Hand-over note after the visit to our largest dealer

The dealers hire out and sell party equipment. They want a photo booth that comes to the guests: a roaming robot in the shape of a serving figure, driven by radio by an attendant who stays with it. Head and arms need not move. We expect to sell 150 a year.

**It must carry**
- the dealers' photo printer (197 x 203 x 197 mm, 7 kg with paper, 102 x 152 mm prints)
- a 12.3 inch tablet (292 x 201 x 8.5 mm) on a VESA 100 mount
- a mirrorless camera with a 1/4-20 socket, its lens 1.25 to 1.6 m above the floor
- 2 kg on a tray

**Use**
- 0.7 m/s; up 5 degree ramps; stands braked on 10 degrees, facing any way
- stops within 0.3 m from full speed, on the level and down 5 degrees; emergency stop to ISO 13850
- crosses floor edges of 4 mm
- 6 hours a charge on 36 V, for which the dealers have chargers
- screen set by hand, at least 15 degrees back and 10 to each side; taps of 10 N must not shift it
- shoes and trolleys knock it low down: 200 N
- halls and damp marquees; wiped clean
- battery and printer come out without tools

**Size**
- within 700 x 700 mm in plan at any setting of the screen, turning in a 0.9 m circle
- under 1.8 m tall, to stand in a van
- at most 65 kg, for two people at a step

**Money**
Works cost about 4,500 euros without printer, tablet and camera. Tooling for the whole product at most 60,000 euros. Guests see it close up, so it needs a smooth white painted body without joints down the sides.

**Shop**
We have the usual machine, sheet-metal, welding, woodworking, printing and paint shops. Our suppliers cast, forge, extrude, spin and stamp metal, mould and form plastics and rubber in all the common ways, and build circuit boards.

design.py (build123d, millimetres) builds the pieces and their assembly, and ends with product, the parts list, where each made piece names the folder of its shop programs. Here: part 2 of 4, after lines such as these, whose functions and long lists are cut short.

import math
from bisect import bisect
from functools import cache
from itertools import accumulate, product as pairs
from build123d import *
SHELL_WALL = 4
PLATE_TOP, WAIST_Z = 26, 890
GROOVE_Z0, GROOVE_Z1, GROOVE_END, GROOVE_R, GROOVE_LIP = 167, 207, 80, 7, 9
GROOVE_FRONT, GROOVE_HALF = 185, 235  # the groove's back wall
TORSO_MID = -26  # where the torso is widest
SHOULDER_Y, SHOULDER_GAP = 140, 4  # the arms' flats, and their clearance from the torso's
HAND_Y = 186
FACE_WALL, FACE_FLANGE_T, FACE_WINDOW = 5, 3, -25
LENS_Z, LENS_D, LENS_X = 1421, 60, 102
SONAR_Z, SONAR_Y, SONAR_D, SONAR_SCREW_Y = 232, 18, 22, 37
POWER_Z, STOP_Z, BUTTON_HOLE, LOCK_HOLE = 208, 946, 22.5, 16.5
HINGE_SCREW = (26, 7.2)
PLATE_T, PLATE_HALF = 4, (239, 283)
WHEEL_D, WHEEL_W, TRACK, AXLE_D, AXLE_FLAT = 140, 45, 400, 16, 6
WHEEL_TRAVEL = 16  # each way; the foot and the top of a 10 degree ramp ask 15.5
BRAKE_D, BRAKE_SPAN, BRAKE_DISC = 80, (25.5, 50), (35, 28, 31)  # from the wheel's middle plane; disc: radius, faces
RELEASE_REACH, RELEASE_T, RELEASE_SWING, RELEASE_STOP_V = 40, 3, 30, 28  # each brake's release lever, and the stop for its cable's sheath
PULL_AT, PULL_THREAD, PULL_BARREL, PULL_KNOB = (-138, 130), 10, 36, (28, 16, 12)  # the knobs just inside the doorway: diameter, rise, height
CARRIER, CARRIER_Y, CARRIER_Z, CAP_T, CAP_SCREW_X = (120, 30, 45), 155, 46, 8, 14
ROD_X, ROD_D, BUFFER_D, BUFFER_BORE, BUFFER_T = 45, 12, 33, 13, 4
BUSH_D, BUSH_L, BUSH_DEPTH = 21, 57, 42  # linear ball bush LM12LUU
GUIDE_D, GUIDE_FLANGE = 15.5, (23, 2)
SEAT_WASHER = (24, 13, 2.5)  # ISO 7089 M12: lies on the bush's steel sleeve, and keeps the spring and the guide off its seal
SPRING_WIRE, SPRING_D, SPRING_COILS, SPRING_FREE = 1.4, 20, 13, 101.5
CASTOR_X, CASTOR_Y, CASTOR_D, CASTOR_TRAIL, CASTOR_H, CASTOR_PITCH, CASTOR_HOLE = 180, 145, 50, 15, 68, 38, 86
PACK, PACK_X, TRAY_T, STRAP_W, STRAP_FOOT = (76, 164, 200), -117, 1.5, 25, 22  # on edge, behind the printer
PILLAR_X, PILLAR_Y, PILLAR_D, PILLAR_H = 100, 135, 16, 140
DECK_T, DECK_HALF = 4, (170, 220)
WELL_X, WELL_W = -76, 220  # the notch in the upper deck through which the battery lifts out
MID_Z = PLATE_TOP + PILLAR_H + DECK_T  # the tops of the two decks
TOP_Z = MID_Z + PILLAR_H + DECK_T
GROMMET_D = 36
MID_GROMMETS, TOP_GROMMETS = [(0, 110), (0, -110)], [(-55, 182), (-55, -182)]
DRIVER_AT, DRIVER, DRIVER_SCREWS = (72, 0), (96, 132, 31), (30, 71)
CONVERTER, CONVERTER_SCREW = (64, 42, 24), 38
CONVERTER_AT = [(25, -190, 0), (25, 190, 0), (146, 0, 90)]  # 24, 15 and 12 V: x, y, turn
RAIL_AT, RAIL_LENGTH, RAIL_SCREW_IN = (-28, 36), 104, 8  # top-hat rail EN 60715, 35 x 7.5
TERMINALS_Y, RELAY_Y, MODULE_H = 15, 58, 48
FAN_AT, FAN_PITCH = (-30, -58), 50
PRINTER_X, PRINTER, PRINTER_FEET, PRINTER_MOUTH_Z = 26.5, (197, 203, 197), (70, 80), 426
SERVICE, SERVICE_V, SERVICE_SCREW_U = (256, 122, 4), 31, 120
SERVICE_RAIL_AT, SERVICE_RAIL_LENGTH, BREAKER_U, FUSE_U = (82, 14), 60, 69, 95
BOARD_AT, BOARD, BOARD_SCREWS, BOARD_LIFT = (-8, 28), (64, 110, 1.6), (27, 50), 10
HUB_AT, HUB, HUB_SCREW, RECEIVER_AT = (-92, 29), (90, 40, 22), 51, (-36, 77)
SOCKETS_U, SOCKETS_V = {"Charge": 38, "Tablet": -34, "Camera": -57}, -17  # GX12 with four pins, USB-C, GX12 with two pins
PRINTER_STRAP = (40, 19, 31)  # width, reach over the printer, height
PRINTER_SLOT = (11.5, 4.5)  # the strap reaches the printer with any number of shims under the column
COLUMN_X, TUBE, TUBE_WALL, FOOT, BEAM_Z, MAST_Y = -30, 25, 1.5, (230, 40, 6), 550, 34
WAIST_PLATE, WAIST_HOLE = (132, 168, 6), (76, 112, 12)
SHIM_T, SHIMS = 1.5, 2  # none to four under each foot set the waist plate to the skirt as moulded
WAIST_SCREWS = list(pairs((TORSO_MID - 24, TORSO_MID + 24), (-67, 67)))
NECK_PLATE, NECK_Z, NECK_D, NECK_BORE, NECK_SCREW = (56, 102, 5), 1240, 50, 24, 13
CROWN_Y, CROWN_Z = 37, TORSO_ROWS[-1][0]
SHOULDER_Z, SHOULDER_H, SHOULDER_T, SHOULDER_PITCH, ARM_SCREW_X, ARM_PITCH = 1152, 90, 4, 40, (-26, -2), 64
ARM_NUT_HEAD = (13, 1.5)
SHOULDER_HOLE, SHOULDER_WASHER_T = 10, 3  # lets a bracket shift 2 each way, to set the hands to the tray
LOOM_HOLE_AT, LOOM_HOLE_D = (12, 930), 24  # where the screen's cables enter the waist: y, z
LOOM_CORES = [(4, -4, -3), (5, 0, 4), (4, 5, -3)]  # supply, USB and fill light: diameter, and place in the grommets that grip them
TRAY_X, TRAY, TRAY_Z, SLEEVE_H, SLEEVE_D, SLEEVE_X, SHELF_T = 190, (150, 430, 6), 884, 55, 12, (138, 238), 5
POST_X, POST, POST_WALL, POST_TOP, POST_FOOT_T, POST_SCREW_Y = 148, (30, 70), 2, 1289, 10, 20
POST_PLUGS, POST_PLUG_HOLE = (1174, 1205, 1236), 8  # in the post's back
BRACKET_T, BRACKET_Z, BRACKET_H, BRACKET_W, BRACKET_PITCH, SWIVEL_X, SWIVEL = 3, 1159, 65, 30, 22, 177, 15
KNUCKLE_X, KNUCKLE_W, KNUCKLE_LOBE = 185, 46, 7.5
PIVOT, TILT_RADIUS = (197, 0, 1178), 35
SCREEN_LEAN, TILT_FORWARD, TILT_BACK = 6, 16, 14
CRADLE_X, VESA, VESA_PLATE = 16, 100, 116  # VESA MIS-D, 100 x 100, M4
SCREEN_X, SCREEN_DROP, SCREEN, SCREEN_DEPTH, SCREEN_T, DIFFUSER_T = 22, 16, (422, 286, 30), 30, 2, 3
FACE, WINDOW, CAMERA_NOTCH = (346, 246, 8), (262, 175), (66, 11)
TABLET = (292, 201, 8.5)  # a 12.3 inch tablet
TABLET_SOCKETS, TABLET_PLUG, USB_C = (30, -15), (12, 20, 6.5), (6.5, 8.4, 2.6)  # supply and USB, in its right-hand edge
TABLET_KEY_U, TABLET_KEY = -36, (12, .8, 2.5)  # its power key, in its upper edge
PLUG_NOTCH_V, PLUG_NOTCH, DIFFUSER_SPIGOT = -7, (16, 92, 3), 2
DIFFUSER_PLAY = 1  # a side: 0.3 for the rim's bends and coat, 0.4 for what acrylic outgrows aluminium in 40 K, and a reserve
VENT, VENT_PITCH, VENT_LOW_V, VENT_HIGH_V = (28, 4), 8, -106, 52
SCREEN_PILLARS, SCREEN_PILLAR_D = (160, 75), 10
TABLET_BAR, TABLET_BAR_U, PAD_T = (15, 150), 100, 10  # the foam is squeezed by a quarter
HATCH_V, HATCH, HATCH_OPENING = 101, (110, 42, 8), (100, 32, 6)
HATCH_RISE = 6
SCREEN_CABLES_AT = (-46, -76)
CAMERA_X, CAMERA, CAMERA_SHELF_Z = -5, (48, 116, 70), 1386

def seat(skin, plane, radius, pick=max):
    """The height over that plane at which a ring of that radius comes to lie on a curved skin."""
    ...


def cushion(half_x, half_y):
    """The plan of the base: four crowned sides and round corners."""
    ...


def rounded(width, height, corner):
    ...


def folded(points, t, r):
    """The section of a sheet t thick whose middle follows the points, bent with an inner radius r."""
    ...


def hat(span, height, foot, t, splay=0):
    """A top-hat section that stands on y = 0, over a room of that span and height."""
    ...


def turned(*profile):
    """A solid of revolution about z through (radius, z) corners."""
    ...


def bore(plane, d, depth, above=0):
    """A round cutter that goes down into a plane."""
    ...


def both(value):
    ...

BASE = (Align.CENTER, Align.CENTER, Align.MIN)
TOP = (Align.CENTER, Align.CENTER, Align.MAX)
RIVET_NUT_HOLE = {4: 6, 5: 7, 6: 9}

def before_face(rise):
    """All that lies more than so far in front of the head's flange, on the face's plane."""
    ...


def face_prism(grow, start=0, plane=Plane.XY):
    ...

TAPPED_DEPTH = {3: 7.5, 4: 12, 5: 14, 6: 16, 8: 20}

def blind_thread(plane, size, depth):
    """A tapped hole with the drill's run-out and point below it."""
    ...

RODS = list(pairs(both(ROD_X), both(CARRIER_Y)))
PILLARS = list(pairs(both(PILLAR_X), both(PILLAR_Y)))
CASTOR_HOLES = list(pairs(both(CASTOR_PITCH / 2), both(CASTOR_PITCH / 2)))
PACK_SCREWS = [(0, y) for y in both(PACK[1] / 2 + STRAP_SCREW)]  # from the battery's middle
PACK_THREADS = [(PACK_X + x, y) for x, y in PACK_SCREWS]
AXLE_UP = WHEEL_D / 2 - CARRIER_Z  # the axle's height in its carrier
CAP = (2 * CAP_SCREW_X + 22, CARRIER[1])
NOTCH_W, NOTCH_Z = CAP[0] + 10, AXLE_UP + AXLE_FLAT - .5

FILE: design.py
def make_wheel_carrier():
    with BuildPart() as carrier:
        Box(*CARRIER, align=BASE)
        with BuildSketch(Plane.XZ):
            with Locations((0, NOTCH_Z)):
                Rectangle(NOTCH_W, 40, align=(Align.CENTER, Align.MIN))
            with Locations((0, AXLE_UP)):
                Circle(AXLE_D / 2)
        extrude(amount=CARRIER[1], both=True, mode=Mode.SUBTRACT)
        with Locations([(x, 0, CARRIER[2]) for x in both(ROD_X)]):
            CounterBoreHole(ROD_D / 2 + 1, BUSH_D / 2, BUSH_DEPTH)
        chamfer([e for e in carrier.edges().group_by(Axis.Z)[-1] if e.geom_type == GeomType.CIRCLE], .4)
        add([blind_thread(Plane((x, 0, NOTCH_Z)), 6, TAPPED_DEPTH[6]) for x in both(CAP_SCREW_X)], mode=Mode.SUBTRACT)
    return carrier.part


def make_axle_cap():
    """Bears on the axle's flat, 0.5 clear of the carrier."""
    with BuildPart() as cap:
        with BuildSketch():
            RectangleRounded(*CAP, 3)
            with Locations([(x, 0) for x in both(CAP_SCREW_X)]):
                Circle(3.3, mode=Mode.SUBTRACT)
        extrude(amount=CAP_T)
    return cap.part


BUSH_Z = CARRIER_Z + CARRIER[2] - BUSH_DEPTH
BUSH_TOP, ROD_TOP = BUSH_Z + BUSH_L, PLATE_TOP + PILLAR_H
SPRING_Z = BUSH_TOP + SEAT_WASHER[2]
GUIDE_L, GUIDE_BORE = ROD_TOP - SPRING_Z - WHEEL_TRAVEL, 11.91  # reamed 15/32 inch
SPRING_FITTED = ROD_TOP - GUIDE_FLANGE[1] - SPRING_Z


def make_guide_rod():
    """Cut from ground shaft, 12 h6."""
    with BuildPart() as rod:
        Cylinder(ROD_D / 2, PILLAR_H, align=BASE)
        chamfer(rod.edges().filter_by(GeomType.CIRCLE), .5)
        add([blind_thread(Plane((0, 0, z), z_dir=(0, 0, way)), 6, TAPPED_DEPTH[6]) for z, way in ((0, -1), (PILLAR_H, 1))], mode=Mode.SUBTRACT)
    return rod.part


def make_spring_guide():
    """Pressed on the rod's upper end: it seats and centres the spring, and ends the wheel's rise."""
    with BuildPart() as guide:
        Cylinder(GUIDE_D / 2, GUIDE_L, align=TOP)
        chamfer(guide.edges().sort_by(Axis.Z)[0], .5)
        Cylinder(GUIDE_FLANGE[0] / 2, GUIDE_FLANGE[1], align=TOP)
        Hole(GUIDE_BORE / 2)
    return guide.part


def make_wheel_spring():
    with BuildPart() as spring:
        Cylinder(SPRING_D / 2, SPRING_FITTED, align=BASE)
        Hole(SPRING_D / 2 - SPRING_WIRE)
    return spring.part


def make_buffer():
    with BuildPart() as buffer:
        Cylinder(BUFFER_D / 2, BUFFER_T, align=BASE)
        Hole(BUFFER_BORE / 2)
    return buffer.part


def make_pillar():
    with BuildPart() as pillar:
        Cylinder(PILLAR_D / 2, PILLAR_H, align=BASE)
        chamfer(pillar.edges().filter_by(GeomType.CIRCLE), .5)
        add([blind_thread(Plane((0, 0, z), z_dir=(0, 0, way)), 8, TAPPED_DEPTH[8]) for z, way in ((0, -1), (PILLAR_H, 1))], mode=Mode.SUBTRACT)
    return pillar.part


def make_battery_tray():
    x = (PACK[0] + TRAY_T) / 2 + .5
    with BuildPart() as tray:
        with BuildSketch(Plane.XZ):
            add(folded([(-x, 20), (-x, TRAY_T / 2), (x, TRAY_T / 2), (x, 20)], TRAY_T, TRAY_T))
        extrude(amount=PACK[1] / 2 + STRAP_FOOT, both=True)
        with Locations(PACK_SCREWS):
            Hole(2.25)
    return tray.part


PACK_TOP = PLATE_TOP + TRAY_T + PACK[2]


def make_battery_strap():
    """Stands on the middle deck, over the battery's top."""
    with BuildPart() as strap:
        with BuildSketch(Plane.YZ):
            add(hat(PACK[1] + 1, PACK_TOP - MID_Z, STRAP_FOOT, TRAY_T))
        extrude(amount=STRAP_W / 2, both=True)
        with Locations(PACK_SCREWS):
            Hole(2.25)
    return strap.part


def turned_pair(x, y, turn, reach):
    return [(x + r * round(math.cos(math.radians(turn))), y + r * round(math.sin(math.radians(turn)))) for r in both(reach)]


def around(centre, reach):
    return [(centre[0] + u, centre[1] + v) for u, v in pairs(both(reach[0]), both(reach[1]))]


DRIVER_THREADS = around(DRIVER_AT, DRIVER_SCREWS)
CONVERTER_THREADS = [p for at in CONVERTER_AT for p in turned_pair(*at, CONVERTER_SCREW)]
RAIL_THREADS = turned_pair(*RAIL_AT, 90, RAIL_LENGTH / 2 - RAIL_SCREW_IN)
FAN_THREADS = around(FAN_AT, (FAN_PITCH / 2, FAN_PITCH / 2))
DECK_THREADS = DRIVER_THREADS + CONVERTER_THREADS + RAIL_THREADS + FAN_THREADS + PACK_THREADS


def deck(window_x, window, *holes):
    with BuildPart() as plate:
        with BuildSketch():
            add(cushion(*DECK_HALF))
            for places, d in holes:
                with Locations(places):
                    Circle(d / 2, mode=Mode.SUBTRACT)
            with Locations((window_x, 0)):
                RectangleRounded(*window, mode=Mode.SUBTRACT)
        extrude(amount=-DECK_T)
    return plate.part


def make_middle_deck():
    return deck(PACK_X, (PACK[0] + 2, PACK[1] + 2, 3), (PILLARS, 9), (RODS, 6.6), (MID_GROMMETS, GROMMET_D), ([FAN_AT], 56), (DECK_THREADS, 4))


PULLS = [(PULL_AT[0], side * PULL_AT[1]) for side in (1, -1)]


def make_upper_deck():
    return deck(WELL_X - WELL_W / 2, (WELL_W, WELL_W, 10), (PILLARS, 9), (TOP_GROMMETS, GROMMET_D), (around((PRINTER_X, 0), PRINTER_FEET), 17), (PULLS, PULL_THREAD + .5))


SERVICE_SCREWS = [(u, TUBE / 2) for u in both(SERVICE_SCREW_U)]
SERVICE_RAIL_THREADS = turned_pair(*SERVICE_RAIL_AT, 0, SERVICE_RAIL_LENGTH / 2 - RAIL_SCREW_IN)
BOARD_POSTS = around(BOARD_AT, BOARD_SCREWS[::-1])
HUB_THREADS = turned_pair(*HUB_AT, 90, HUB_SCREW)
PRINTER_THREAD = (0, SOCKETS_V)
SERVICE_THREADS = [*SERVICE_RAIL_THREADS, *HUB_THREADS, PRINTER_THREAD]


def make_service_panel():
    with BuildPart() as panel:
        with BuildSketch():
            with Locations((0, SERVICE_V)):
                RectangleRounded(*SERVICE[:2], 6)
            for holes, d in ((SERVICE_SCREWS, 6.6), ([(u, SOCKETS_V) for u in SOCKETS_U.values()], 12.3), (BOARD_POSTS, 4.2), (SERVICE_THREADS, 4)):
                with Locations(holes):
                    Circle(d / 2, mode=Mode.SUBTRACT)
        extrude(amount=-SERVICE[2])
    return panel.part


def make_main_board():
    with BuildPart() as board:
        with BuildSketch():
            RectangleRounded(*BOARD[:2], 3)
            with Locations(around((0, 0), BOARD_SCREWS)):
                Circle(1.6, mode=Mode.SUBTRACT)
        extrude(amount=BOARD[2])
    return board.part


PRINTER_TOP_V = TOP_Z + PRINTER[2] - BEAM_Z


def make_printer_strap():
    """An angle on the service panel that keeps the printer's feet down in the deck."""
    (width, reach, height), t = PRINTER_STRAP, TRAY_T
    with BuildPart() as strap:
        with BuildSketch(Plane.YZ):
            add(folded([(PRINTER_TOP_V + height, t / 2), (PRINTER_TOP_V + t / 2, t / 2), (PRINTER_TOP_V + t / 2, reach)], t, t))
        extrude(amount=width / 2, both=True)
        with BuildSketch(), Locations(PRINTER_THREAD):
            SlotOverall(*PRINTER_SLOT, rotation=90)
        extrude(amount=t, mode=Mode.SUBTRACT)
    return strap.part


# ---------------------------------------------------------------- column
FOOT_Z = TOP_Z + SHIMS * SHIM_T
LEG_Z, MAST_Z, WAIST_PLATE_Z = FOOT_Z + FOOT[2], BEAM_Z + TUBE, WAIST_Z - SHELL_WALL - WAIST_PLATE[2]
TUBE_R = 2.5
MAST_NUTS = [SHOULDER_Z + dz for dz in both(SHOULDER_PITCH / 2)]


def box_tube(width, height, wall, corner, length):
    with BuildPart() as tube:
        with BuildSketch():
            RectangleRounded(width, height, corner)
            RectangleRounded(width - 2 * wall, height - 2 * wall, corner - wall, mode=Mode.SUBTRACT)
        extrude(amount=length)
    return tube.part


def make_column_foot():
    with BuildPart() as foot:
        with BuildSketch():
            RectangleRounded(*FOOT[:2], 6)
            with Locations([(x, 0) for x in (*both(PILLAR_X), COLUMN_X)]):
                Circle(4.5, mode=Mode.SUBTRACT)  # two bolts, and a vent under the leg
        extrude(amount=FOOT[2])
    return foot.part


def make_column_shim():
    with BuildPart() as shim:
        with BuildSketch():
            RectangleRounded(*FOOT[:2], 6)
            with Locations([(x, 0) for x in both(PILLAR_X)]):
                Circle(4.5, mode=Mode.SUBTRACT)
        extrude(amount=SHIM_T)
    return shim.part


def make_column_leg():
    return box_tube(TUBE, TUBE, TUBE_WALL, TUBE_R, BEAM_Z - LEG_Z)


BEAM_LENGTH = 2 * PILLAR_Y + TUBE + 10
BEAM_NUTS = [BEAM_LENGTH / 2 + u for u, _ in SERVICE_SCREWS]


def make_column_beam():
    with BuildPart() as beam:
        add(box_tube(TUBE, TUBE, TUBE_WALL, TUBE_R, BEAM_LENGTH))
        add([bore(Plane((-TUBE / 2, 0, z), z_dir=(-1, 0, 0)), RIVET_NUT_HOLE[6], 4, 1) for z in BEAM_NUTS], mode=Mode.SUBTRACT)
    return beam.part


def make_mast():
    with BuildPart() as mast:
        add(box_tube(TUBE, TUBE, TUBE_WALL, TUBE_R, NECK_Z - MAST_Z))
        add([bore(Plane((-TUBE / 2, 0, z - MAST_Z), z_dir=(-1, 0, 0)), RIVET_NUT_HOLE[6], 4, 1) for z in MAST_NUTS], mode=Mode.SUBTRACT)
    return mast.part


def make_waist_plate():
    with BuildPart() as plate:
        with BuildSketch():
            with Locations((TORSO_MID, 0)):
                RectangleRounded(*WAIST_PLATE[:2], 55)
            with Locations([(COLUMN_X, y) for y in both(MAST_Y)]):
                RectangleRounded(TUBE + .3, TUBE + .3, TUBE_R, mode=Mode.SUBTRACT)
            with Locations((COLUMN_X, 0)):
                RectangleRounded(56, 28, 10, mode=Mode.SUBTRACT)  # for the loom
            with Locations(WAIST_SCREWS):
                Circle(3, mode=Mode.SUBTRACT)
        extrude(amount=WAIST_PLATE[2])
    return plate.part


def make_neck_plate():
    with BuildPart() as plate:
        with BuildSketch():
            RectangleRounded(*NECK_PLATE[:2], 10)
            Circle(NECK_BORE / 2 - 2, mode=Mode.SUBTRACT)
            with GridLocations(2 * NECK_SCREW, 2 * NECK_SCREW, 2, 2):
                Circle(2.75, mode=Mode.SUBTRACT)
            with GridLocations(1, 2 * CROWN_Y, 1, 2):
                Circle(3, mode=Mode.SUBTRACT)
        extrude(amount=NECK_PLATE[2])
    return plate.part


MAST_BACK = COLUMN_X - TUBE / 2
SHOULDER_IN = SHOULDER_Y - ARM_NUT_HEAD[1] - SHOULDER_T


def make_shoulder_bracket():
    """Screwed to its arm on the bench, and then to the mast through the opening in the back."""
    x, y = MAST_BACK - SHOULDER_T / 2, SHOULDER_IN + SHOULDER_T / 2
    with BuildPart() as bracket:
        with BuildSketch():
            add(folded([(x, MAST_Y - 12), (x, y), (ARM_SCREW_X[1] + 12, y)], SHOULDER_T, SHOULDER_T))
        extrude(amount=SHOULDER_H / 2, both=True)
        add([bore(Plane((MAST_BACK, MAST_Y, z), z_dir=(1, 0, 0)), SHOULDER_HOLE, 6, 1) for z in both(SHOULDER_PITCH / 2)], mode=Mode.SUBTRACT)
        add([bore(Plane((x, SHOULDER_IN, z), z_dir=(0, -1, 0)), 6.6, 6, 1) for x, z in pairs(ARM_SCREW_X, both(ARM_PITCH / 2))], mode=Mode.SUBTRACT)
    return bracket.part


# ---------------------------------------------------------------- tray and post
SLEEVE_SPIGOT, SLEEVE_FLANGE = 9, (16, 1.9)
SLEEVES = list(pairs(SLEEVE_X, both(HAND_Y)))
POST_SCREWS = [(POST_X, y) for y in both(POST_SCREW_Y)]
POST_FRONT, POST_R, POST_CAP_T = POST_X + POST[0] / 2, 4, 2
CLEVIS_SCREWS = [BRACKET_Z + dz for dz in both(BRACKET_PITCH / 2)]


def make_hand_sleeve():
    """Bonded through the hand, on which its flange lies; the two tray plates are screwed to its ends"""
    with BuildPart() as sleeve:
        Cylinder(SLEEVE_D / 2, SLEEVE_H, align=BASE)
        chamfer(sleeve.edges().sort_by(Axis.Z)[0], .3)
        with Locations((0, 0, SLEEVE_H)):
            Cylinder(SLEEVE_FLANGE[0] / 2, SLEEVE_FLANGE[1], align=TOP)
        Cylinder(SLEEVE_SPIGOT / 2, SLEEVE_H + SHELF_T, align=BASE)  # takes the screw's load off the acrylic
        add([blind_thread(Plane((0, 0, z), z_dir=(0, 0, way)), 6, TAPPED_DEPTH[6]) for z, way in ((0, -1), (SLEEVE_H + SHELF_T, 1))], mode=Mode.SUBTRACT)
    return sleeve.part


def make_tray_plate():
    with BuildPart() as plate:
        with BuildSketch(), Locations((TRAY_X, 0)):
            RectangleRounded(*TRAY[:2], 4)
        extrude(amount=-TRAY[2])
        with Locations(POST_SCREWS + SLEEVES):
            Hole(3.3)
    return plate.part


def make_tray_shelf():
    with BuildPart() as shelf:
        with BuildSketch():
            with Locations((TRAY_X, 0)):
                RectangleRounded(*TRAY[:2], 4)
            with Locations((POST_X, 0)):
                RectangleRounded(POST[0] + 1, POST[1] + 1, POST_R, mode=Mode.SUBTRACT)
            with Locations(SLEEVES):
                Circle(SLEEVE_SPIGOT / 2 + .25, mode=Mode.SUBTRACT)
        extrude(amount=SHELF_T)
    return shelf.part


def make_post():
    with BuildPart() as post:
        add(box_tube(*POST, POST_WALL, POST_R, POST_TOP - POST_CAP_T - TRAY_Z))
        add([bore(Plane((POST[0] / 2, 0, z - TRAY_Z), z_dir=(1, 0, 0)), RIVET_NUT_HOLE[5], 4, 1) for z in CLEVIS_SCREWS], mode=Mode.SUBTRACT)
        add([bore(Plane((-POST[0] / 2, 0, z - TRAY_Z), z_dir=(-1, 0, 0)), POST_PLUG_HOLE, 4, 1) for z in POST_PLUGS], mode=Mode.SUBTRACT)
    return post.part


def make_post_foot():
    """Welded into the post's lower end and dressed flush"""
    with BuildPart() as foot:
        with BuildSketch():
            RectangleRounded(POST[0] - 2 * POST_WALL - .3, POST[1] - 2 * POST_WALL - .3, POST_R - POST_WALL)
            with Locations([(0, y) for _, y in POST_SCREWS]):
                Circle(3, mode=Mode.SUBTRACT)
        extrude(amount=POST_FOOT_T)
    return foot.part


# ---------------------------------------------------------------- screen bracket
SWIVEL_WASHER, TILT_WASHER = 1, 1.6  # nylon, M5 and M6; a thinner or thicker one takes up the bends' tolerance
KNUCKLE_H = BRACKET_H - 2 * (BRACKET_T + SWIVEL_WASHER)
CRADLE_IN = KNUCKLE_W / 2 + TILT_WASHER
TILT_SCREWS = [(PIVOT[0] - SWIVEL_X, PIVOT[2] - BRACKET_Z - drop) for drop in (0, TILT_RADIUS)]


def make_clevis():
    t, z, x = BRACKET_T, (BRACKET_H - BRACKET_T) / 2, POST_FRONT - SWIVEL_X
    with BuildPart() as clevis:
        with BuildSketch(Plane.XZ):
            add(folded([(8, -z), (x + t / 2, -z), (x + t / 2, z), (8, z)], t, t))
        extrude(amount=BRACKET_W / 2, both=True)
        fillet(clevis.edges().filter_by(Axis.Z).group_by(Axis.X)[-1], 8)
        Hole(2.6)
        add([bore(Plane((x, 0, z - BRACKET_Z), z_dir=(-1, 0, 0)), 5.5, t + 1, 1) for z in CLEVIS_SCREWS], mode=Mode.SUBTRACT)
    return clevis.part


def make_knuckle():
    t, z, y, x = BRACKET_T, (KNUCKLE_H - BRACKET_T) / 2, (KNUCKLE_W - BRACKET_T) / 2, KNUCKLE_X - SWIVEL_X
    # the ears' corners meet the clevis in its bends at each end of the swivel
    room = SWIVEL_X - POST_FRONT - 2 * t + math.sqrt(t ** 2 - (t - SWIVEL_WASHER) ** 2)
    tail = (room - BRACKET_W / 2 * math.sin(math.radians(SWIVEL))) / math.cos(math.radians(SWIVEL))
    screws = TILT_SCREWS
    with BuildPart() as knuckle:
        with BuildSketch(Plane.XZ):
            add(folded([(-tail, -z), (x + t / 2, -z), (x + t / 2, z), (-tail, z)], t, t))
        extrude(amount=BRACKET_W / 2, both=True)
        Hole(2.6)
        with BuildSketch():
            add(folded([(screws[0][0], -y), (x + t / 2, -y), (x + t / 2, y), (screws[0][0], y)], t, t))
        extrude(amount=KNUCKLE_H / 2 - 2 * t - 1, both=True)
        for side in (-1, 1):
            with BuildSketch(Plane.XZ.offset(side * y)), Locations((x + 2 * t + 1, screws[0][1] - TILT_RADIUS / 2)):
                RectangleRounded(screws[0][0] + KNUCKLE_LOBE - x - 2 * t - 1, TILT_RADIUS + 2 * KNUCKLE_LOBE, 3, align=(Align.MIN, Align.CENTER))
            extrude(amount=t / 2, both=True)
        with BuildSketch(Plane.XZ), Locations(screws):
            Circle(3.1)
        extrude(amount=KNUCKLE_W, both=True, mode=Mode.SUBTRACT)
    return knuckle.part


def make_cradle():
    """About the tilt axis, x toward the screen."""
    t, x, y = BRACKET_T, CRADLE_X + BRACKET_T / 2, CRADLE_IN + BRACKET_T / 2
    top, bottom, reach, slot = 10, -TILT_RADIUS - 11, -19, 6.4  # the cheeks clear the post with the screen swivelled and tilted fully forward
    play = math.degrees((slot - 6) / 2 / TILT_RADIUS)
    with BuildPart() as cradle:
        with BuildSketch(Plane.XY.offset(bottom)):
            add(folded([(reach, -y), (x, -y), (x, y), (reach, y)], t, t))
        extrude(amount=top - bottom)
        with BuildSketch(Plane.XZ) as cheek:
            Polygon((reach, bottom + 8), (reach + 12, bottom), (x + t, bottom), (x + t, top), (-10, top), (reach, -TILT_RADIUS + 9), align=None)
            fillet(cheek.vertices().filter_by(lambda v: v.X < 0), 6)
            Circle(3.1, mode=Mode.SUBTRACT)
            with BuildLine() as track:
                CenterArc((0, 0), TILT_RADIUS, -90 - SCREEN_LEAN - TILT_BACK + play, TILT_BACK + TILT_FORWARD - 2 * play)
            SlotArc(track.edge(), slot, mode=Mode.SUBTRACT)
        extrude(amount=VESA, both=True, mode=Mode.INTERSECT)
        with BuildSketch(Plane.YZ.offset(CRADLE_X)):
            with Locations((0, -SCREEN_DROP)):
                Rectangle(2 * (CRADLE_IN - t - 3), VESA)
                with GridLocations(1, VESA, 1, 2):
                    RectangleRounded(VESA_PLATE, VESA_PLATE - VESA, 5)
                with GridLocations(VESA, VESA, 2, 2):
                    Circle(2.25, mode=Mode.SUBTRACT)
        extrude(amount=t)
    return cradle.part


# ---------------------------------------------------------------- screen: z forward from the back plate, x to the robot's left
VESA_HOLES = list(pairs(both(VESA / 2), both(VESA / 2)))
SCREEN_PILLAR_HOLES = around((0, 0), SCREEN_PILLARS)
FACE_Z = SCREEN_DEPTH + DIFFUSER_T
# air enters low and leaves high, on both sides of the tablet's bars
VENTS = [(side * VENT_PITCH * (k + .5), v) for side in (-1, 1) for v, row in ((VENT_LOW_V, range(14)), (VENT_HIGH_V, (8, 9, 10, *range(14, 19)))) for k in row]


def make_screen_back():
    with BuildPart() as back:
        with BuildSketch():
            RectangleRounded(*SCREEN)
            with Locations((0, HATCH_V)):
                RectangleRounded(*HATCH_OPENING, mode=Mode.SUBTRACT)
            for holes, d in ((VESA_HOLES, 5.4), (SCREEN_PILLAR_HOLES, 4.5), ([SCREEN_CABLES_AT], LOOM_HOLE_D)):
                with Locations(holes):
                    Circle(d / 2, mode=Mode.SUBTRACT)
            with Locations(VENTS):
                SlotOverall(*VENT, rotation=90, mode=Mode.SUBTRACT)
        extrude(amount=SCREEN_T)
    return back.part


def make_screen_rim():
    x, y = (SCREEN[0] - SCREEN_T) / 2, (SCREEN[1] - SCREEN_T) / 2
    with BuildPart() as rim:
        with BuildSketch(Plane.XY.offset(SCREEN_T)):
            add(folded([(.25, -y), (x, -y), (x, y), (-x, y), (-x, -y), (-.25, -y)], SCREEN_T, SCREEN[2] - SCREEN_T))
        extrude(amount=SCREEN_DEPTH - SCREEN_T)
    return rim.part


def make_tablet_bar():
    return box_tube(TABLET_BAR[0], TABLET_BAR[0], TUBE_WALL, TUBE_R, TABLET_BAR[1])


def make_tablet_pad():
    with BuildPart() as pad:
        with BuildSketch():
            RectangleRounded(TABLET_BAR[0] - 1, TABLET_BAR[1] - 10, 2)
        extrude(amount=PAD_T)
    return pad.part


def diffuser_outline():
    with BuildSketch() as outline:
        RectangleRounded(*SCREEN)
        RectangleRounded(TABLET[0] + .6, TABLET[1] + .6, 5, mode=Mode.SUBTRACT)
        with Locations((-TABLET[0] / 2, PLUG_NOTCH_V)):
            RectangleRounded(2 * PLUG_NOTCH[0], *PLUG_NOTCH[1:], mode=Mode.SUBTRACT)  # for the tablet's plugs and their leads
        with Locations((0, HATCH_V)):
            RectangleRounded(HATCH_OPENING[0], HATCH_OPENING[1] + 4, HATCH_OPENING[2], mode=Mode.SUBTRACT)  # for a finger on the tablet's key; the face plate hides it
        with Locations(SCREEN_PILLAR_HOLES):
            Circle(SCREEN_PILLAR_D / 2 + 2.5, mode=Mode.SUBTRACT)  # clear of the pillars' welds
    return outline.sketch


def diffuser_spigot():
    return rounded(*(size - k * (SCREEN_T + DIFFUSER_PLAY) for size, k in zip(SCREEN, (2, 2, 1))))


def make_diffuser():
    """Its spigot keeps it, and with it the tablet, in the rim with room to grow; the routed land lies between rim and face plate."""
    with BuildPart() as diffuser:
        extrude(diffuser_outline(), amount=-DIFFUSER_SPIGOT)
        extrude(diffuser_spigot(), amount=-DIFFUSER_SPIGOT, mode=Mode.INTERSECT)
        extrude(diffuser_outline(), amount=DIFFUSER_T)
    return diffuser.part


def make_face_plate():
    with BuildPart() as plate:
        with BuildSketch():
            RectangleRounded(*FACE)
            RectangleRounded(*WINDOW, 1.5, mode=Mode.SUBTRACT)
            with Locations((0, WINDOW[1] / 2)):
                RectangleRounded(CAMERA_NOTCH[0], 2 * CAMERA_NOTCH[1], 4, mode=Mode.SUBTRACT)  # for the tablet's own camera
        extrude(amount=SCREEN_T)
    return plate.part


def make_screen_pillar():
    """Tack-welded to the back of the face plate"""
    with BuildPart() as pillar:
        Cylinder(SCREEN_PILLAR_D / 2, FACE_Z - SCREEN_T, align=BASE)
        chamfer(pillar.edges().sort_by(Axis.Z)[0], .4)
        add(blind_thread(Plane((0, 0, 0), z_dir=(0, 0, -1)), 4, TAPPED_DEPTH[4]), mode=Mode.SUBTRACT)
    return pillar.part


HATCH_NUT_ROOM = (26, 4.5)

def make_screen_hatch():
    """Gives on to the tablet's power key; z out of the back plate."""
    with BuildPart() as hatch:
        with BuildSketch():
            RectangleRounded(*HATCH)
        extrude(amount=HATCH_RISE)
        with BuildSketch():
            RectangleRounded(HATCH_OPENING[0] - .6, HATCH_OPENING[1] - .6, HATCH_OPENING[2])
        extrude(amount=-SCREEN_T)
        with Locations(Location((0, 0, -SCREEN_T), (180, 0, 0))):
            CounterBoreHole(LOCK_HOLE / 2, HATCH_NUT_ROOM[0] / 2, HATCH_NUT_ROOM[1])
    return hatch.part


# ---------------------------------------------------------------- standard parts
def hexagon(across_flats, height):
    with BuildPart() as prism:
        with BuildSketch():
            RegularPolygon(across_flats / 2, 6, major_radius=False)
        extrude(amount=height)
    return prism.part


def screw(d, length, head, key, key_top, key_depth):
    with BuildPart() as piece:
        add(turned((0, -length), (d / 2 - .12 * d, -length), (d / 2, -length + .12 * d), *head))
        add(hexagon(key, key_depth).moved(Pos(Z=key_top - key_depth)), mode=Mode.SUBTRACT)
    return piece.part


@cache
def cap_screw(d, length):
    r, key = {3: (2.75, 2.5), 4: (3.5, 3), 5: (4.25, 4), 6: (5, 5), 8: (6.5, 6)}[d]
    return screw(d, length, [(d / 2, 0), (r, 0), (r, .9 * d), (r - .1 * d, d), (0, d)], key, d, .55 * d)


@cache
def button_screw(d, length):
    r, key, h = {3: (2.85, 2), 4: (3.8, 2.5), 5: (4.75, 3), 6: (5.25, 4), 8: (7, 5)}[d] + (.55 * d,)
    return screw(d, length, [(d / 2, 0), (r, 0), (r, .15 * h), (.88 * r, .45 * h), (.48 * r, h), (0, h)], key, h, .6 * h)


@cache
def flanged_screw(d, length):
    """ISO 7380-2"""
    h = .55 * d
    return screw(d, length, [(d / 2, 0), (1.175 * d, 0), (1.175 * d, .2 * d), (.9 * d, .2 * d), (.45 * d, h), (0, h)], .625 * d, h, .6 * h)


@cache
def tapping_screw(d, length):
    return turned((0, -length), (.1 * d, -length), (d / 2, -length + .8 * d), (d / 2, 0), (.92 * d, 0), (.92 * d, .4 * d), (.6 * d, .75 * d), (0, .75 * d))


@cache
def ring(outer, inner, height, start=0):
    return turned((inner / 2, start), (outer / 2, start), (outer / 2, start + height), (inner / 2, start + height))


@cache
def nut(d, across_flats, height, collar=0):
    with BuildPart() as piece:
        add(hexagon(across_flats, height))
        if collar:
            Cylinder(.45 * across_flats, height + collar, align=BASE)
        Hole(d / 2)
    return piece.part


@cache
def rivet_nut(d, length):
    """Flush head on z = 0; the upset behind the wall is left off"""
    return ring(RIVET_NUT_HOLE[d], d, length, -length)


def flanged_rivet_nut(d, length, head):
    """Its head lies on z = 0."""
    r, (head_d, head_t) = RIVET_NUT_HOLE[d] / 2, head
    return turned((d / 2, -length), (r, -length), (r, 0), (head_d / 2, 0), (head_d / 2, head_t), (d / 2, head_t))


@cache
def thumb_screw(d, length):
    """DIN 464"""
    return turned((0, -length), (.38 * d, -length), (d / 2, .12 * d - length), (d / 2, 0), (d, 0), (d, 1.5 * d), (2 * d, 1.5 * d), (2 * d, 2.4 * d), (0, 2.4 * d))


CROWN_LIFT = CROWN_Z - SHELL_WALL - NECK_Z - NECK_PLATE[2]


def make_crown_standoff():
    with BuildPart() as standoff:
        add(hexagon(10, CROWN_LIFT))
        Cylinder(3, 8, align=TOP)
        with Locations((0, 0, CROWN_LIFT)):
            Cylinder(3, 13, align=TOP, mode=Mode.SUBTRACT)
    return standoff.part


def make_post_plug():
    """Its barb snaps behind the tube's wall."""
    r, z = POST_PLUG_HOLE / 2, -POST_WALL
    return turned((0, 1.2), (r, 1), (r + 1.5, .4), (r + 1.5, 0), (r, 0), (r, z), (r + .3, z - .1), (r - .4, z - 4), (r - 1.1, z - 4), (r - .8, 0), (0, 0))


@cache
def rod(d, length):
    return turned((0, -length), (d / 2, -length), (d / 2, 0), (0, 0))


def magnet(d, height):
    return turned((0, 0), (d / 2 - .15, 0), (d / 2, .2), (d / 2, height - .2), (d / 2 - .15, height), (0, height))


@cache
def clinch_nut():
    return turned((2, -.9), (2.7, -.9), (2.7, 0), (3.95, 0), (3.95, 2), (2, 2))


@cache
def grommet(hole, wall):
    r = hole / 2
    return turned((r - 2, -wall - 2), (r + 2, -wall - 2), (r + 2, -wall), (r, -wall), (r, 0), (r + 2, 0), (r + 2, 2), (r - 2, 2))


def gripping_grommet(wall):
    """Split, so that it closes round cables that have their plugs on; its neck is squeezed in the hole."""
    with BuildPart() as piece:
        add(grommet(LOOM_HOLE_D + .4, wall))
        with Locations((0, 0, 2)):
            Cylinder(LOOM_HOLE_D / 2 - 1, wall + 4, align=TOP)
        for d, x, y in LOOM_CORES:
            with Locations((x, y)):
                Hole(d / 2)
    return piece.part


# ---------------------------------------------------------------- bought units
AXLE_END = TRACK / 2 - CARRIER_Y + CARRIER[1] / 2 + 4  # from the wheel's middle plane
MOTOR_BEARING, MOTOR_BEARING_Z, RIM_D = (32, 15, 8), 16, 116  # 16002


def make_motor_stator():
    """Axle and wound core; z along the axle, toward the outside."""
    with BuildPart() as stator:
        add(turned((0, -AXLE_END), (AXLE_D / 2, -AXLE_END), (AXLE_D / 2, -MOTOR_BEARING_Z - 4), (7.5, -MOTOR_BEARING_Z - 4), (7.5, -12), (10, -12), (10, -3), (34, -3), (34, -11),
                   (50, -11), (50, 11), (34, 11), (34, 3), (10, 3), (10, 12), (7.5, 12), (7.5, BRAKE_SPAN[1]), (0, BRAKE_SPAN[1])))
        with Locations((0, AXLE_FLAT, -AXLE_END)):
            Box(AXLE_D, AXLE_D, CARRIER[1] + 6, align=(Align.CENTER, Align.MIN, Align.MIN), mode=Mode.SUBTRACT)
    return stator.part


def make_motor_rotor():
    r, z, seat_r = RIM_D / 2, WHEEL_W / 2, MOTOR_BEARING[0] / 2
    return turned((8.1, -z - 2), (20, -z - 2), (24, -z + 2), (r - 4, -z + 2), (r - 4, -z), (r, -z), (r, z), (r - 4, z), (r - 4, z - 2), (24, z - 2), (20, z + 2),
                  (13, z + 2), (13, BRAKE_DISC[2]), (8.1, BRAKE_DISC[2]), (8.1, 21), (13, 21), (13, 20),
                  (seat_r, 20), (seat_r, 12), (20, 12), (20, 17), (50.6, 17), (50.6, -17), (20, -17), (20, -12), (seat_r, -12), (seat_r, -20), (13, -20), (13, -21), (8.1, -21))


RELEASE_Z = BRAKE_SPAN[1] + .05 + RELEASE_T / 2  # the lever's middle plane
RELEASE_U, RELEASE_V = (RELEASE_REACH * f(math.radians(-RELEASE_SWING / 2)) for f in (math.cos, math.sin))  # where the cable takes hold of it
RELEASE_STROKE, RELEASE_HUB, SHEATH_STOP = -2 * RELEASE_V, 12, 10


def make_wheel_brake():
    """Keyed on the axle. Springs clamp the disc; the coil or the release lever lifts them."""
    r, (start, end), (disc_r, near, far), hub = BRAKE_D / 2, BRAKE_SPAN, BRAKE_DISC, RELEASE_HUB
    lip = end + RELEASE_T + .1
    with BuildPart() as brake:
        add(turned((14, start), (r, start), (r, end - 1), (r - 1, end), (hub, end), (hub, lip), (hub + 2, lip), (hub + 2, lip + 1.5), (7.5, lip + 1.5),
                   (7.5, far + 1), (14, far + 1), (14, far), (disc_r + 1, far), (disc_r + 1, near), (14, near)))
        with Locations((RELEASE_U + 5, RELEASE_STOP_V, RELEASE_Z + 4)):
            Box(24, SHEATH_STOP, 14, align=(Align.MAX, Align.MIN, Align.MAX))
        add(bore(Plane((RELEASE_U, RELEASE_STOP_V, RELEASE_Z), z_dir=(0, -1, 0)), 2.5, SHEATH_STOP + 1, 1), mode=Mode.SUBTRACT)
    return brake.part


def make_release_lever():
    """Turns on the brake's hub; its ramps lift the springs and open the brake's switch. Let go, the springs turn it back."""
    with BuildPart() as lever:
        with BuildSketch(Plane.XY.offset(RELEASE_Z)):
            Circle(RELEASE_HUB + 8)
            SlotCenterPoint((RELEASE_U / 2, RELEASE_V / 2), (0, 0), 10)
            Circle(RELEASE_HUB + .05, mode=Mode.SUBTRACT)
        extrude(amount=RELEASE_T / 2, both=True)
    return lever.part


def make_pull_barrel():
    """Its flange lies on z = 0."""
    r = PULL_THREAD / 2
    return turned((1, -PULL_BARREL), (r - 1, -PULL_BARREL), (r - 1, -14), (r, -14), (r, 0), (r + 3, 0), (r + 3, 3), (2.55, 3), (2.55, 3 - PULL_BARREL), (1, 3 - PULL_BARREL))


def make_pull_knob():
    d, rise, height = PULL_KNOB
    return turned((0, 3 - PULL_BARREL), (2.5, 3 - PULL_BARREL), (2.5, rise - 6), (6, rise - 6), (6, rise), (d / 2, rise + 3), (d / 2, rise + height - 2), (d / 2 - 4, rise + height), (0, rise + height))


def make_brake_disc():
    """Splined on the rotor's hub."""
    disc_r, near, far = BRAKE_DISC
    return ring(2 * disc_r, 26, far - near - .2, near + .1)


def make_tyre():
    with BuildPart() as tyre:
        Cylinder(WHEEL_D / 2, WHEEL_W)
        fillet(tyre.edges().filter_by(GeomType.CIRCLE), 8)
        Hole(RIM_D / 2)
    return tyre.part


CASTOR_PLATE_T = 2.5


def make_castor_plate():
    with BuildPart() as plate:
        with BuildSketch():
            RectangleRounded(CASTOR_PITCH + 12, CASTOR_PITCH + 12, 5)
            with Locations(CASTOR_HOLES):
                Circle(2.75, mode=Mode.SUBTRACT)
        extrude(amount=-CASTOR_PLATE_T)
        add(turned((0, -13), (7, -13), (7, -11.05), (4, -11.05), (4, -8), (18, -8), (18, -1), (0, -1)))
    return plate.part


def make_castor_fork():
    axle = (-CASTOR_TRAIL, CASTOR_D / 2 - CASTOR_H)
    with BuildPart() as fork:
        add(ring(38, 8.1, 2.95, -11))
        for side in (-1, 1):
            with BuildSketch(Plane.XZ.offset(side * 11.5)):
                Polygon((axle[0] - 6, axle[1] - 5), (axle[0] + 6, axle[1] - 5), (13, -9), (-13, -9), align=None)
            extrude(amount=1.2, both=True)
        with Locations(Location((axle[0], 0, axle[1]), (90, 0, 0))):
            Cylinder(3, 28)
    return fork.part


def make_castor_wheel():
    with BuildPart() as wheel:
        Cylinder(CASTOR_D / 2, 20)
        fillet(wheel.edges().filter_by(GeomType.CIRCLE), 5)
        Hole(3.05)
    return wheel.part


def case(size, corner=3):
    with BuildPart() as box:
        Box(*size, align=BASE)
        fillet(box.edges(), corner)
    return box.part


@cache
def flanged_case(size, holes, fins=0):
    """A box on a 2 mm mounting plate with 4.5 holes."""
    with BuildPart() as unit:
        Box(max(size[0], 2 * max(x for x, _ in holes) + 12), max(size[1], 2 * max(y for _, y in holes) + 12), 2, align=BASE)
        Box(*size, align=BASE)
        with Locations(list(holes)):
            Hole(2.25)
        if fins:
            with Locations((0, 0, size[2])), GridLocations(1, size[1] / (fins + 1), 1, fins):
                Box(size[0] / 2, 2.5, 4, align=TOP, mode=Mode.SUBTRACT)
    return unit.part


def make_rail(length):
    with BuildPart() as rail:
        with BuildSketch(Plane.XZ):
            add(folded([(-17.5, 7), (-13, 7), (-13, .5), (13, .5), (13, 7), (17.5, 7)], 1, .8))
        extrude(amount=length / 2, both=True)
        with Locations([(0, y) for y in both(length / 2 - RAIL_SCREW_IN)]):
            Hole(2.25)
    return rail.part


@cache
def rail_module(width):
    half = [(17.5, 7.5), (17.5, 6.5), (16.9, 6.5), (17.9, 3), (40, 3), (40, MODULE_H), (22, MODULE_H), (22, MODULE_H + 18)]
    with BuildPart() as module:
        with BuildSketch(Plane.XZ):
            Polygon(*half, *((-x, z) for x, z in half[::-1]), align=None)
        extrude(amount=width / 2, both=True)
    return module.part


def make_fan():
    with BuildPart() as fan:
        with BuildSketch():
            RectangleRounded(60, 60, 5)
            Circle(28, mode=Mode.SUBTRACT)
            Circle(12)
            with PolarLocations(20, 7):
                Rectangle(18, 7, rotation=25)
            with GridLocations(FAN_PITCH, FAN_PITCH, 2, 2):
                Circle(2.25, mode=Mode.SUBTRACT)
        extrude(amount=15)
    return fan.part


def make_printer():
    with BuildPart() as printer:
        add(case(PRINTER, 8))
        with Locations(around((0, 0), PRINTER_FEET)):
            Cylinder(8, DECK_T, align=TOP)
        with Locations((-PRINTER[0] / 2, 0, PRINTER_MOUTH_Z - TOP_Z)):
            Box(12, 130, 20)
            Box(24, 124, 14, mode=Mode.SUBTRACT)
    return printer.part


def make_camera():
    with BuildPart() as camera:
        add(case(CAMERA, 6))
        r, front = LENS_D / 2, LENS_X - CAMERA_X
        lens = turned((0, 10), (r - 3, 10), (r - 3, 32), (r, 34), (r, front - 1), (r - 1, front), (r - 4, front), (r - 4, front - 2), (r - 9, front - 2), (r - 10, front - 4), (14, front - 4), (13, front - 6), (7, front - 4.5), (0, front - 4))
        add(lens.moved(Location((0, 0, LENS_Z - CAMERA_SHELF_Z), (0, 90, 0))))
        Cylinder(6.35 / 2, 8, align=BASE, mode=Mode.SUBTRACT)  # tripod socket, 1/4-20 UNC
    return camera.part


def make_tripod_screw():
    return turned((0, -8), (6.35 / 2, -8), (6.35 / 2, 0), (9, 0), (9, 7), (0, 7))


TABLET_PORTS = [(-TABLET[0] / 2, v, -TABLET[2] / 2) for v in TABLET_SOCKETS]


def make_tablet():
    with BuildPart() as tablet:
        with BuildSketch():
            RectangleRounded(*TABLET[:2], 6)
        extrude(amount=-TABLET[2])
        with Locations(TABLET_PORTS):
            Box(2 * USB_C[0] + .2, *USB_C[1:], mode=Mode.SUBTRACT)
        with Locations((TABLET_KEY_U, TABLET[1] / 2, -TABLET[2] / 2)):
            Box(*TABLET_KEY, align=(Align.CENTER, Align.MIN, Align.CENTER))
    return tablet.part


def make_tablet_plug():
    """Angled USB-C; its lead leaves downward."""
    with BuildPart() as plug:
        with Locations((0, 6, 0)):
            Box(*TABLET_PLUG, align=(Align.MAX, Align.MAX, Align.CENTER))
        fillet(plug.edges().filter_by(Axis.Y), 2)
        Box(USB_C[0], USB_C[1] - .1, USB_C[2] - .1, align=(Align.MIN, Align.CENTER, Align.CENTER))
    return plug.part


FACE_STRIP = (-9.5, -12.5, 2)  # its edges from the visor's outline, and its thickness


def make_face_strip():
    with BuildPart() as strip:
        add(face_prism(FACE_STRIP[0]))
        add(face_prism(FACE_STRIP[1]), mode=Mode.SUBTRACT)
        add(before_face(FACE_FLANGE_T + .05), mode=Mode.INTERSECT)
        add(before_face(FACE_FLANGE_T + FACE_STRIP[2]), mode=Mode.SUBTRACT)
    return strip.part


FILL_STRIP = (SCREEN[0] - 22, SCREEN[1] - 16, 22)


def make_fill_strip():
    with BuildPart() as strip:
        with BuildSketch():
            RectangleRounded(*FILL_STRIP)
            RectangleRounded(*(size - less for size, less in zip(FILL_STRIP, (16, 16, 8))), mode=Mode.SUBTRACT)
        extrude(amount=2)
    return strip.part


def make_base_strip():
    with BuildPart() as strip:
        with BuildSketch(Plane.XY.offset(GROOVE_Z0 + GROOVE_R + 1)):
            add(cushion(GROOVE_FRONT + 5, GROOVE_HALF + 5))
            add(cushion(GROOVE_FRONT + .1, GROOVE_HALF + .1), mode=Mode.SUBTRACT)
            split(bisect_by=Plane.YZ.offset(GROOVE_END + GROOVE_R + 3))
        extrude(amount=GROOVE_Z1 - GROOVE_Z0 - 2 * GROOVE_R - 2)
    return strip.part


def make_sonar():
    """z out of the skirt, whose outer face is z = 0."""
    with BuildPart() as sonar:
        with Locations((0, 0, -SHELL_WALL - 2)):
            Box(2 * SONAR_SCREW_Y + 10, SONAR_D + 2, 12, align=TOP)
            with GridLocations(2 * SONAR_Y, 1, 2, 1):
                Cylinder(SONAR_D / 2, SHELL_WALL + 5, align=BASE)
            with GridLocations(2 * SONAR_SCREW_Y, 1, 2, 1):
                Cylinder(3.5, 1.75, align=BASE)
                Cylinder(1.5, 18, mode=Mode.SUBTRACT)
    return sonar.part


def make_power_button():
    return turned((0, -30), (11, -30), (11, 0), (12.5, 0), (12.5, 1), (11.5, 2), (9.5, 2), (9.5, 1.2), (8, 1.2), (8, 2), (0, 2))


def make_stop_button():
    return turned((0, -38), (11, -38), (11, 0), (14.5, 0), (14.5, 4), (9, 5), (9, 9), (15, 10), (15.5, 17), (13, 20), (7, 22), (0, 22.5))


def make_panel_socket():
    return turned((0, -12), (6, -12), (6, 0), (7.5, 0), (7.5, 2), (6, 2), (6, 8), (4.5, 8), (4.5, 2), (0, 2))


def make_usb_socket():
    with BuildPart() as socket:
        add(turned((0, -12), (6, -12), (6, 0), (7.5, 0), (7.5, 2), (6, 2), (6, 8), (0, 8)))
        with BuildSketch(Plane.XY.offset(8)):
            SlotOverall(*USB_C[1:])
        extrude(amount=-USB_C[0], mode=Mode.SUBTRACT)
    return socket.part


@cache
def lock_body(length):
    return turned((5.05, -length), (8, -length), (8, 0), (9.5, 0), (9.5, 1.5), (8, 3), (5.05, 3))


@cache
def lock_plug(length):
    """With its key, and a square for the cam."""
    with BuildPart() as plug:
        add(turned((0, -length - .1), (5, -length - .1), (5, 3.05), (6.5, 3.05), (6.5, 4), (0, 4)))
        with Locations((0, 0, -length - .1)):
            Box(6.5, 6.5, 1.9, align=TOP)
            Cylinder(2, 14, mode=Mode.SUBTRACT)
        with BuildSketch(Plane.YZ):
            with Locations((0, 6)):
                Rectangle(6, 5)
            with Locations((0, 12)):
                SlotOverall(16, 10)
                Circle(2, mode=Mode.SUBTRACT)
        extrude(amount=1, both=True)
    return plug.part


@cache
def lock_cam(up, down=7):
    with BuildPart() as cam:
        with BuildSketch():
            with Locations((0, (up - down) / 2)):
                SlotOverall(up + down, 14, rotation=90)
            Rectangle(6.6, 6.6, mode=Mode.SUBTRACT)
        extrude(amount=-2)
    return cam.part


HINGE_RISE, DOOR_SWING = 3.2, 180  # open, the door hangs down the skirt


@cache
def hinge_leaf(side):
    """The leaf on the door (1), or those on the surround with the pin (-1)."""
    with BuildPart() as leaf:
        for x, length in ([(0, 27.6)] if side > 0 else [(-27, 26), (27, 26)]):
            with Locations(Location((x, 0, HINGE_RISE), (0, 90, 0))):
                Cylinder(3, length)
            with Locations((x, 5.5 * side, 0)):
                Box(length, 11, 1.2, align=BASE)
        with Locations((0, 7.3 if side > 0 else -4.8, 0)):
            Box(64, 7.4 if side > 0 else 2.4, 1.2, align=BASE)
        with Locations(Location((0, 0, HINGE_RISE), (0, 90, 0))):
            Cylinder(1.55 if side > 0 else 1.5, 40, mode=Mode.SUBTRACT if side > 0 else Mode.ADD)
        with Locations([(u, HINGE_SCREW[1] * side) for u in both(HINGE_SCREW[0])]):
            Hole(1.25)
    return leaf.part


def make_post_cap():
    with BuildPart() as cap:
        with BuildSketch():
            RectangleRounded(*POST, POST_R)
        extrude(amount=POST_CAP_T)
        with BuildSketch():
            RectangleRounded(POST[0] - 2 * POST_WALL, POST[1] - 2 * POST_WALL, POST_R - POST_WALL)
            RectangleRounded(POST[0] - 4 * POST_WALL, POST[1] - 4 * POST_WALL, 1, mode=Mode.SUBTRACT)
        extrude(amount=-12)
    return cap.part


# ---------------------------------------------------------------- where the copies stand
UP, DOWN, FRONT, REAR, LEFT, RIGHT = (0, 0, 1), (0, 0, -1), (1, 0, 0), (-1, 0, 0), (0, 1, 0), (0, -1, 0)
SIDES = (1, -1)  # left, right
PLATE_Z = PLATE_TOP - PLATE_T
SERVICE_AT = Plane((MAST_BACK - SERVICE[2], 0, BEAM_Z), x_dir=RIGHT, z_dir=REAR).location
BOARD_FRAME = SERVICE_AT * Location((*BOARD_AT, BOARD_LIFT - SERVICE[2]), (0, 0, 90))
HUB_FRAME = SERVICE_AT * Location(HUB_AT, 90)
TILT = Location(PIVOT, (0, -SCREEN_LEAN, 0))
SCREEN_AT = TILT * Plane((SCREEN_X, 0, -SCREEN_DROP), x_dir=LEFT, z_dir=FRONT).location
HATCH_AT = SCREEN_AT * Location((0, HATCH_V, 0), (0, 180, 0))
FLIP = Rot(180, 0, 0)
NUT_H = 3


def facing(point, way):
    return Plane(point, z_dir=way).location


def level(points, z, way=UP):
    return [facing((x, y, z), way) for x, y in points]


def on(frame, points, z, flip=False):
    return [frame * Pos(x, y, z) * (FLIP if flip else Location()) for x, y in points]


def seated(skin, plane, radius, pick=max):
    return plane.offset(seat(skin, plane, radius, pick)).location


def under(frame):
    """A thin nut whose upper face lies at that place."""
    return frame * Pos(Z=-NUT_H)


def lock_places(name, frame, length, nut_at, bow=0):
    return {f"{name} lock": [frame], f"{name} key": [frame * Rot(Z=bow)], f"{name} lock nut": [under(nut_at)],
            f"{name} cam": [frame * Pos(Z=-length - .1)], f"{name} cam screw": [frame * Pos(Z=-length - 2.1) * FLIP]}
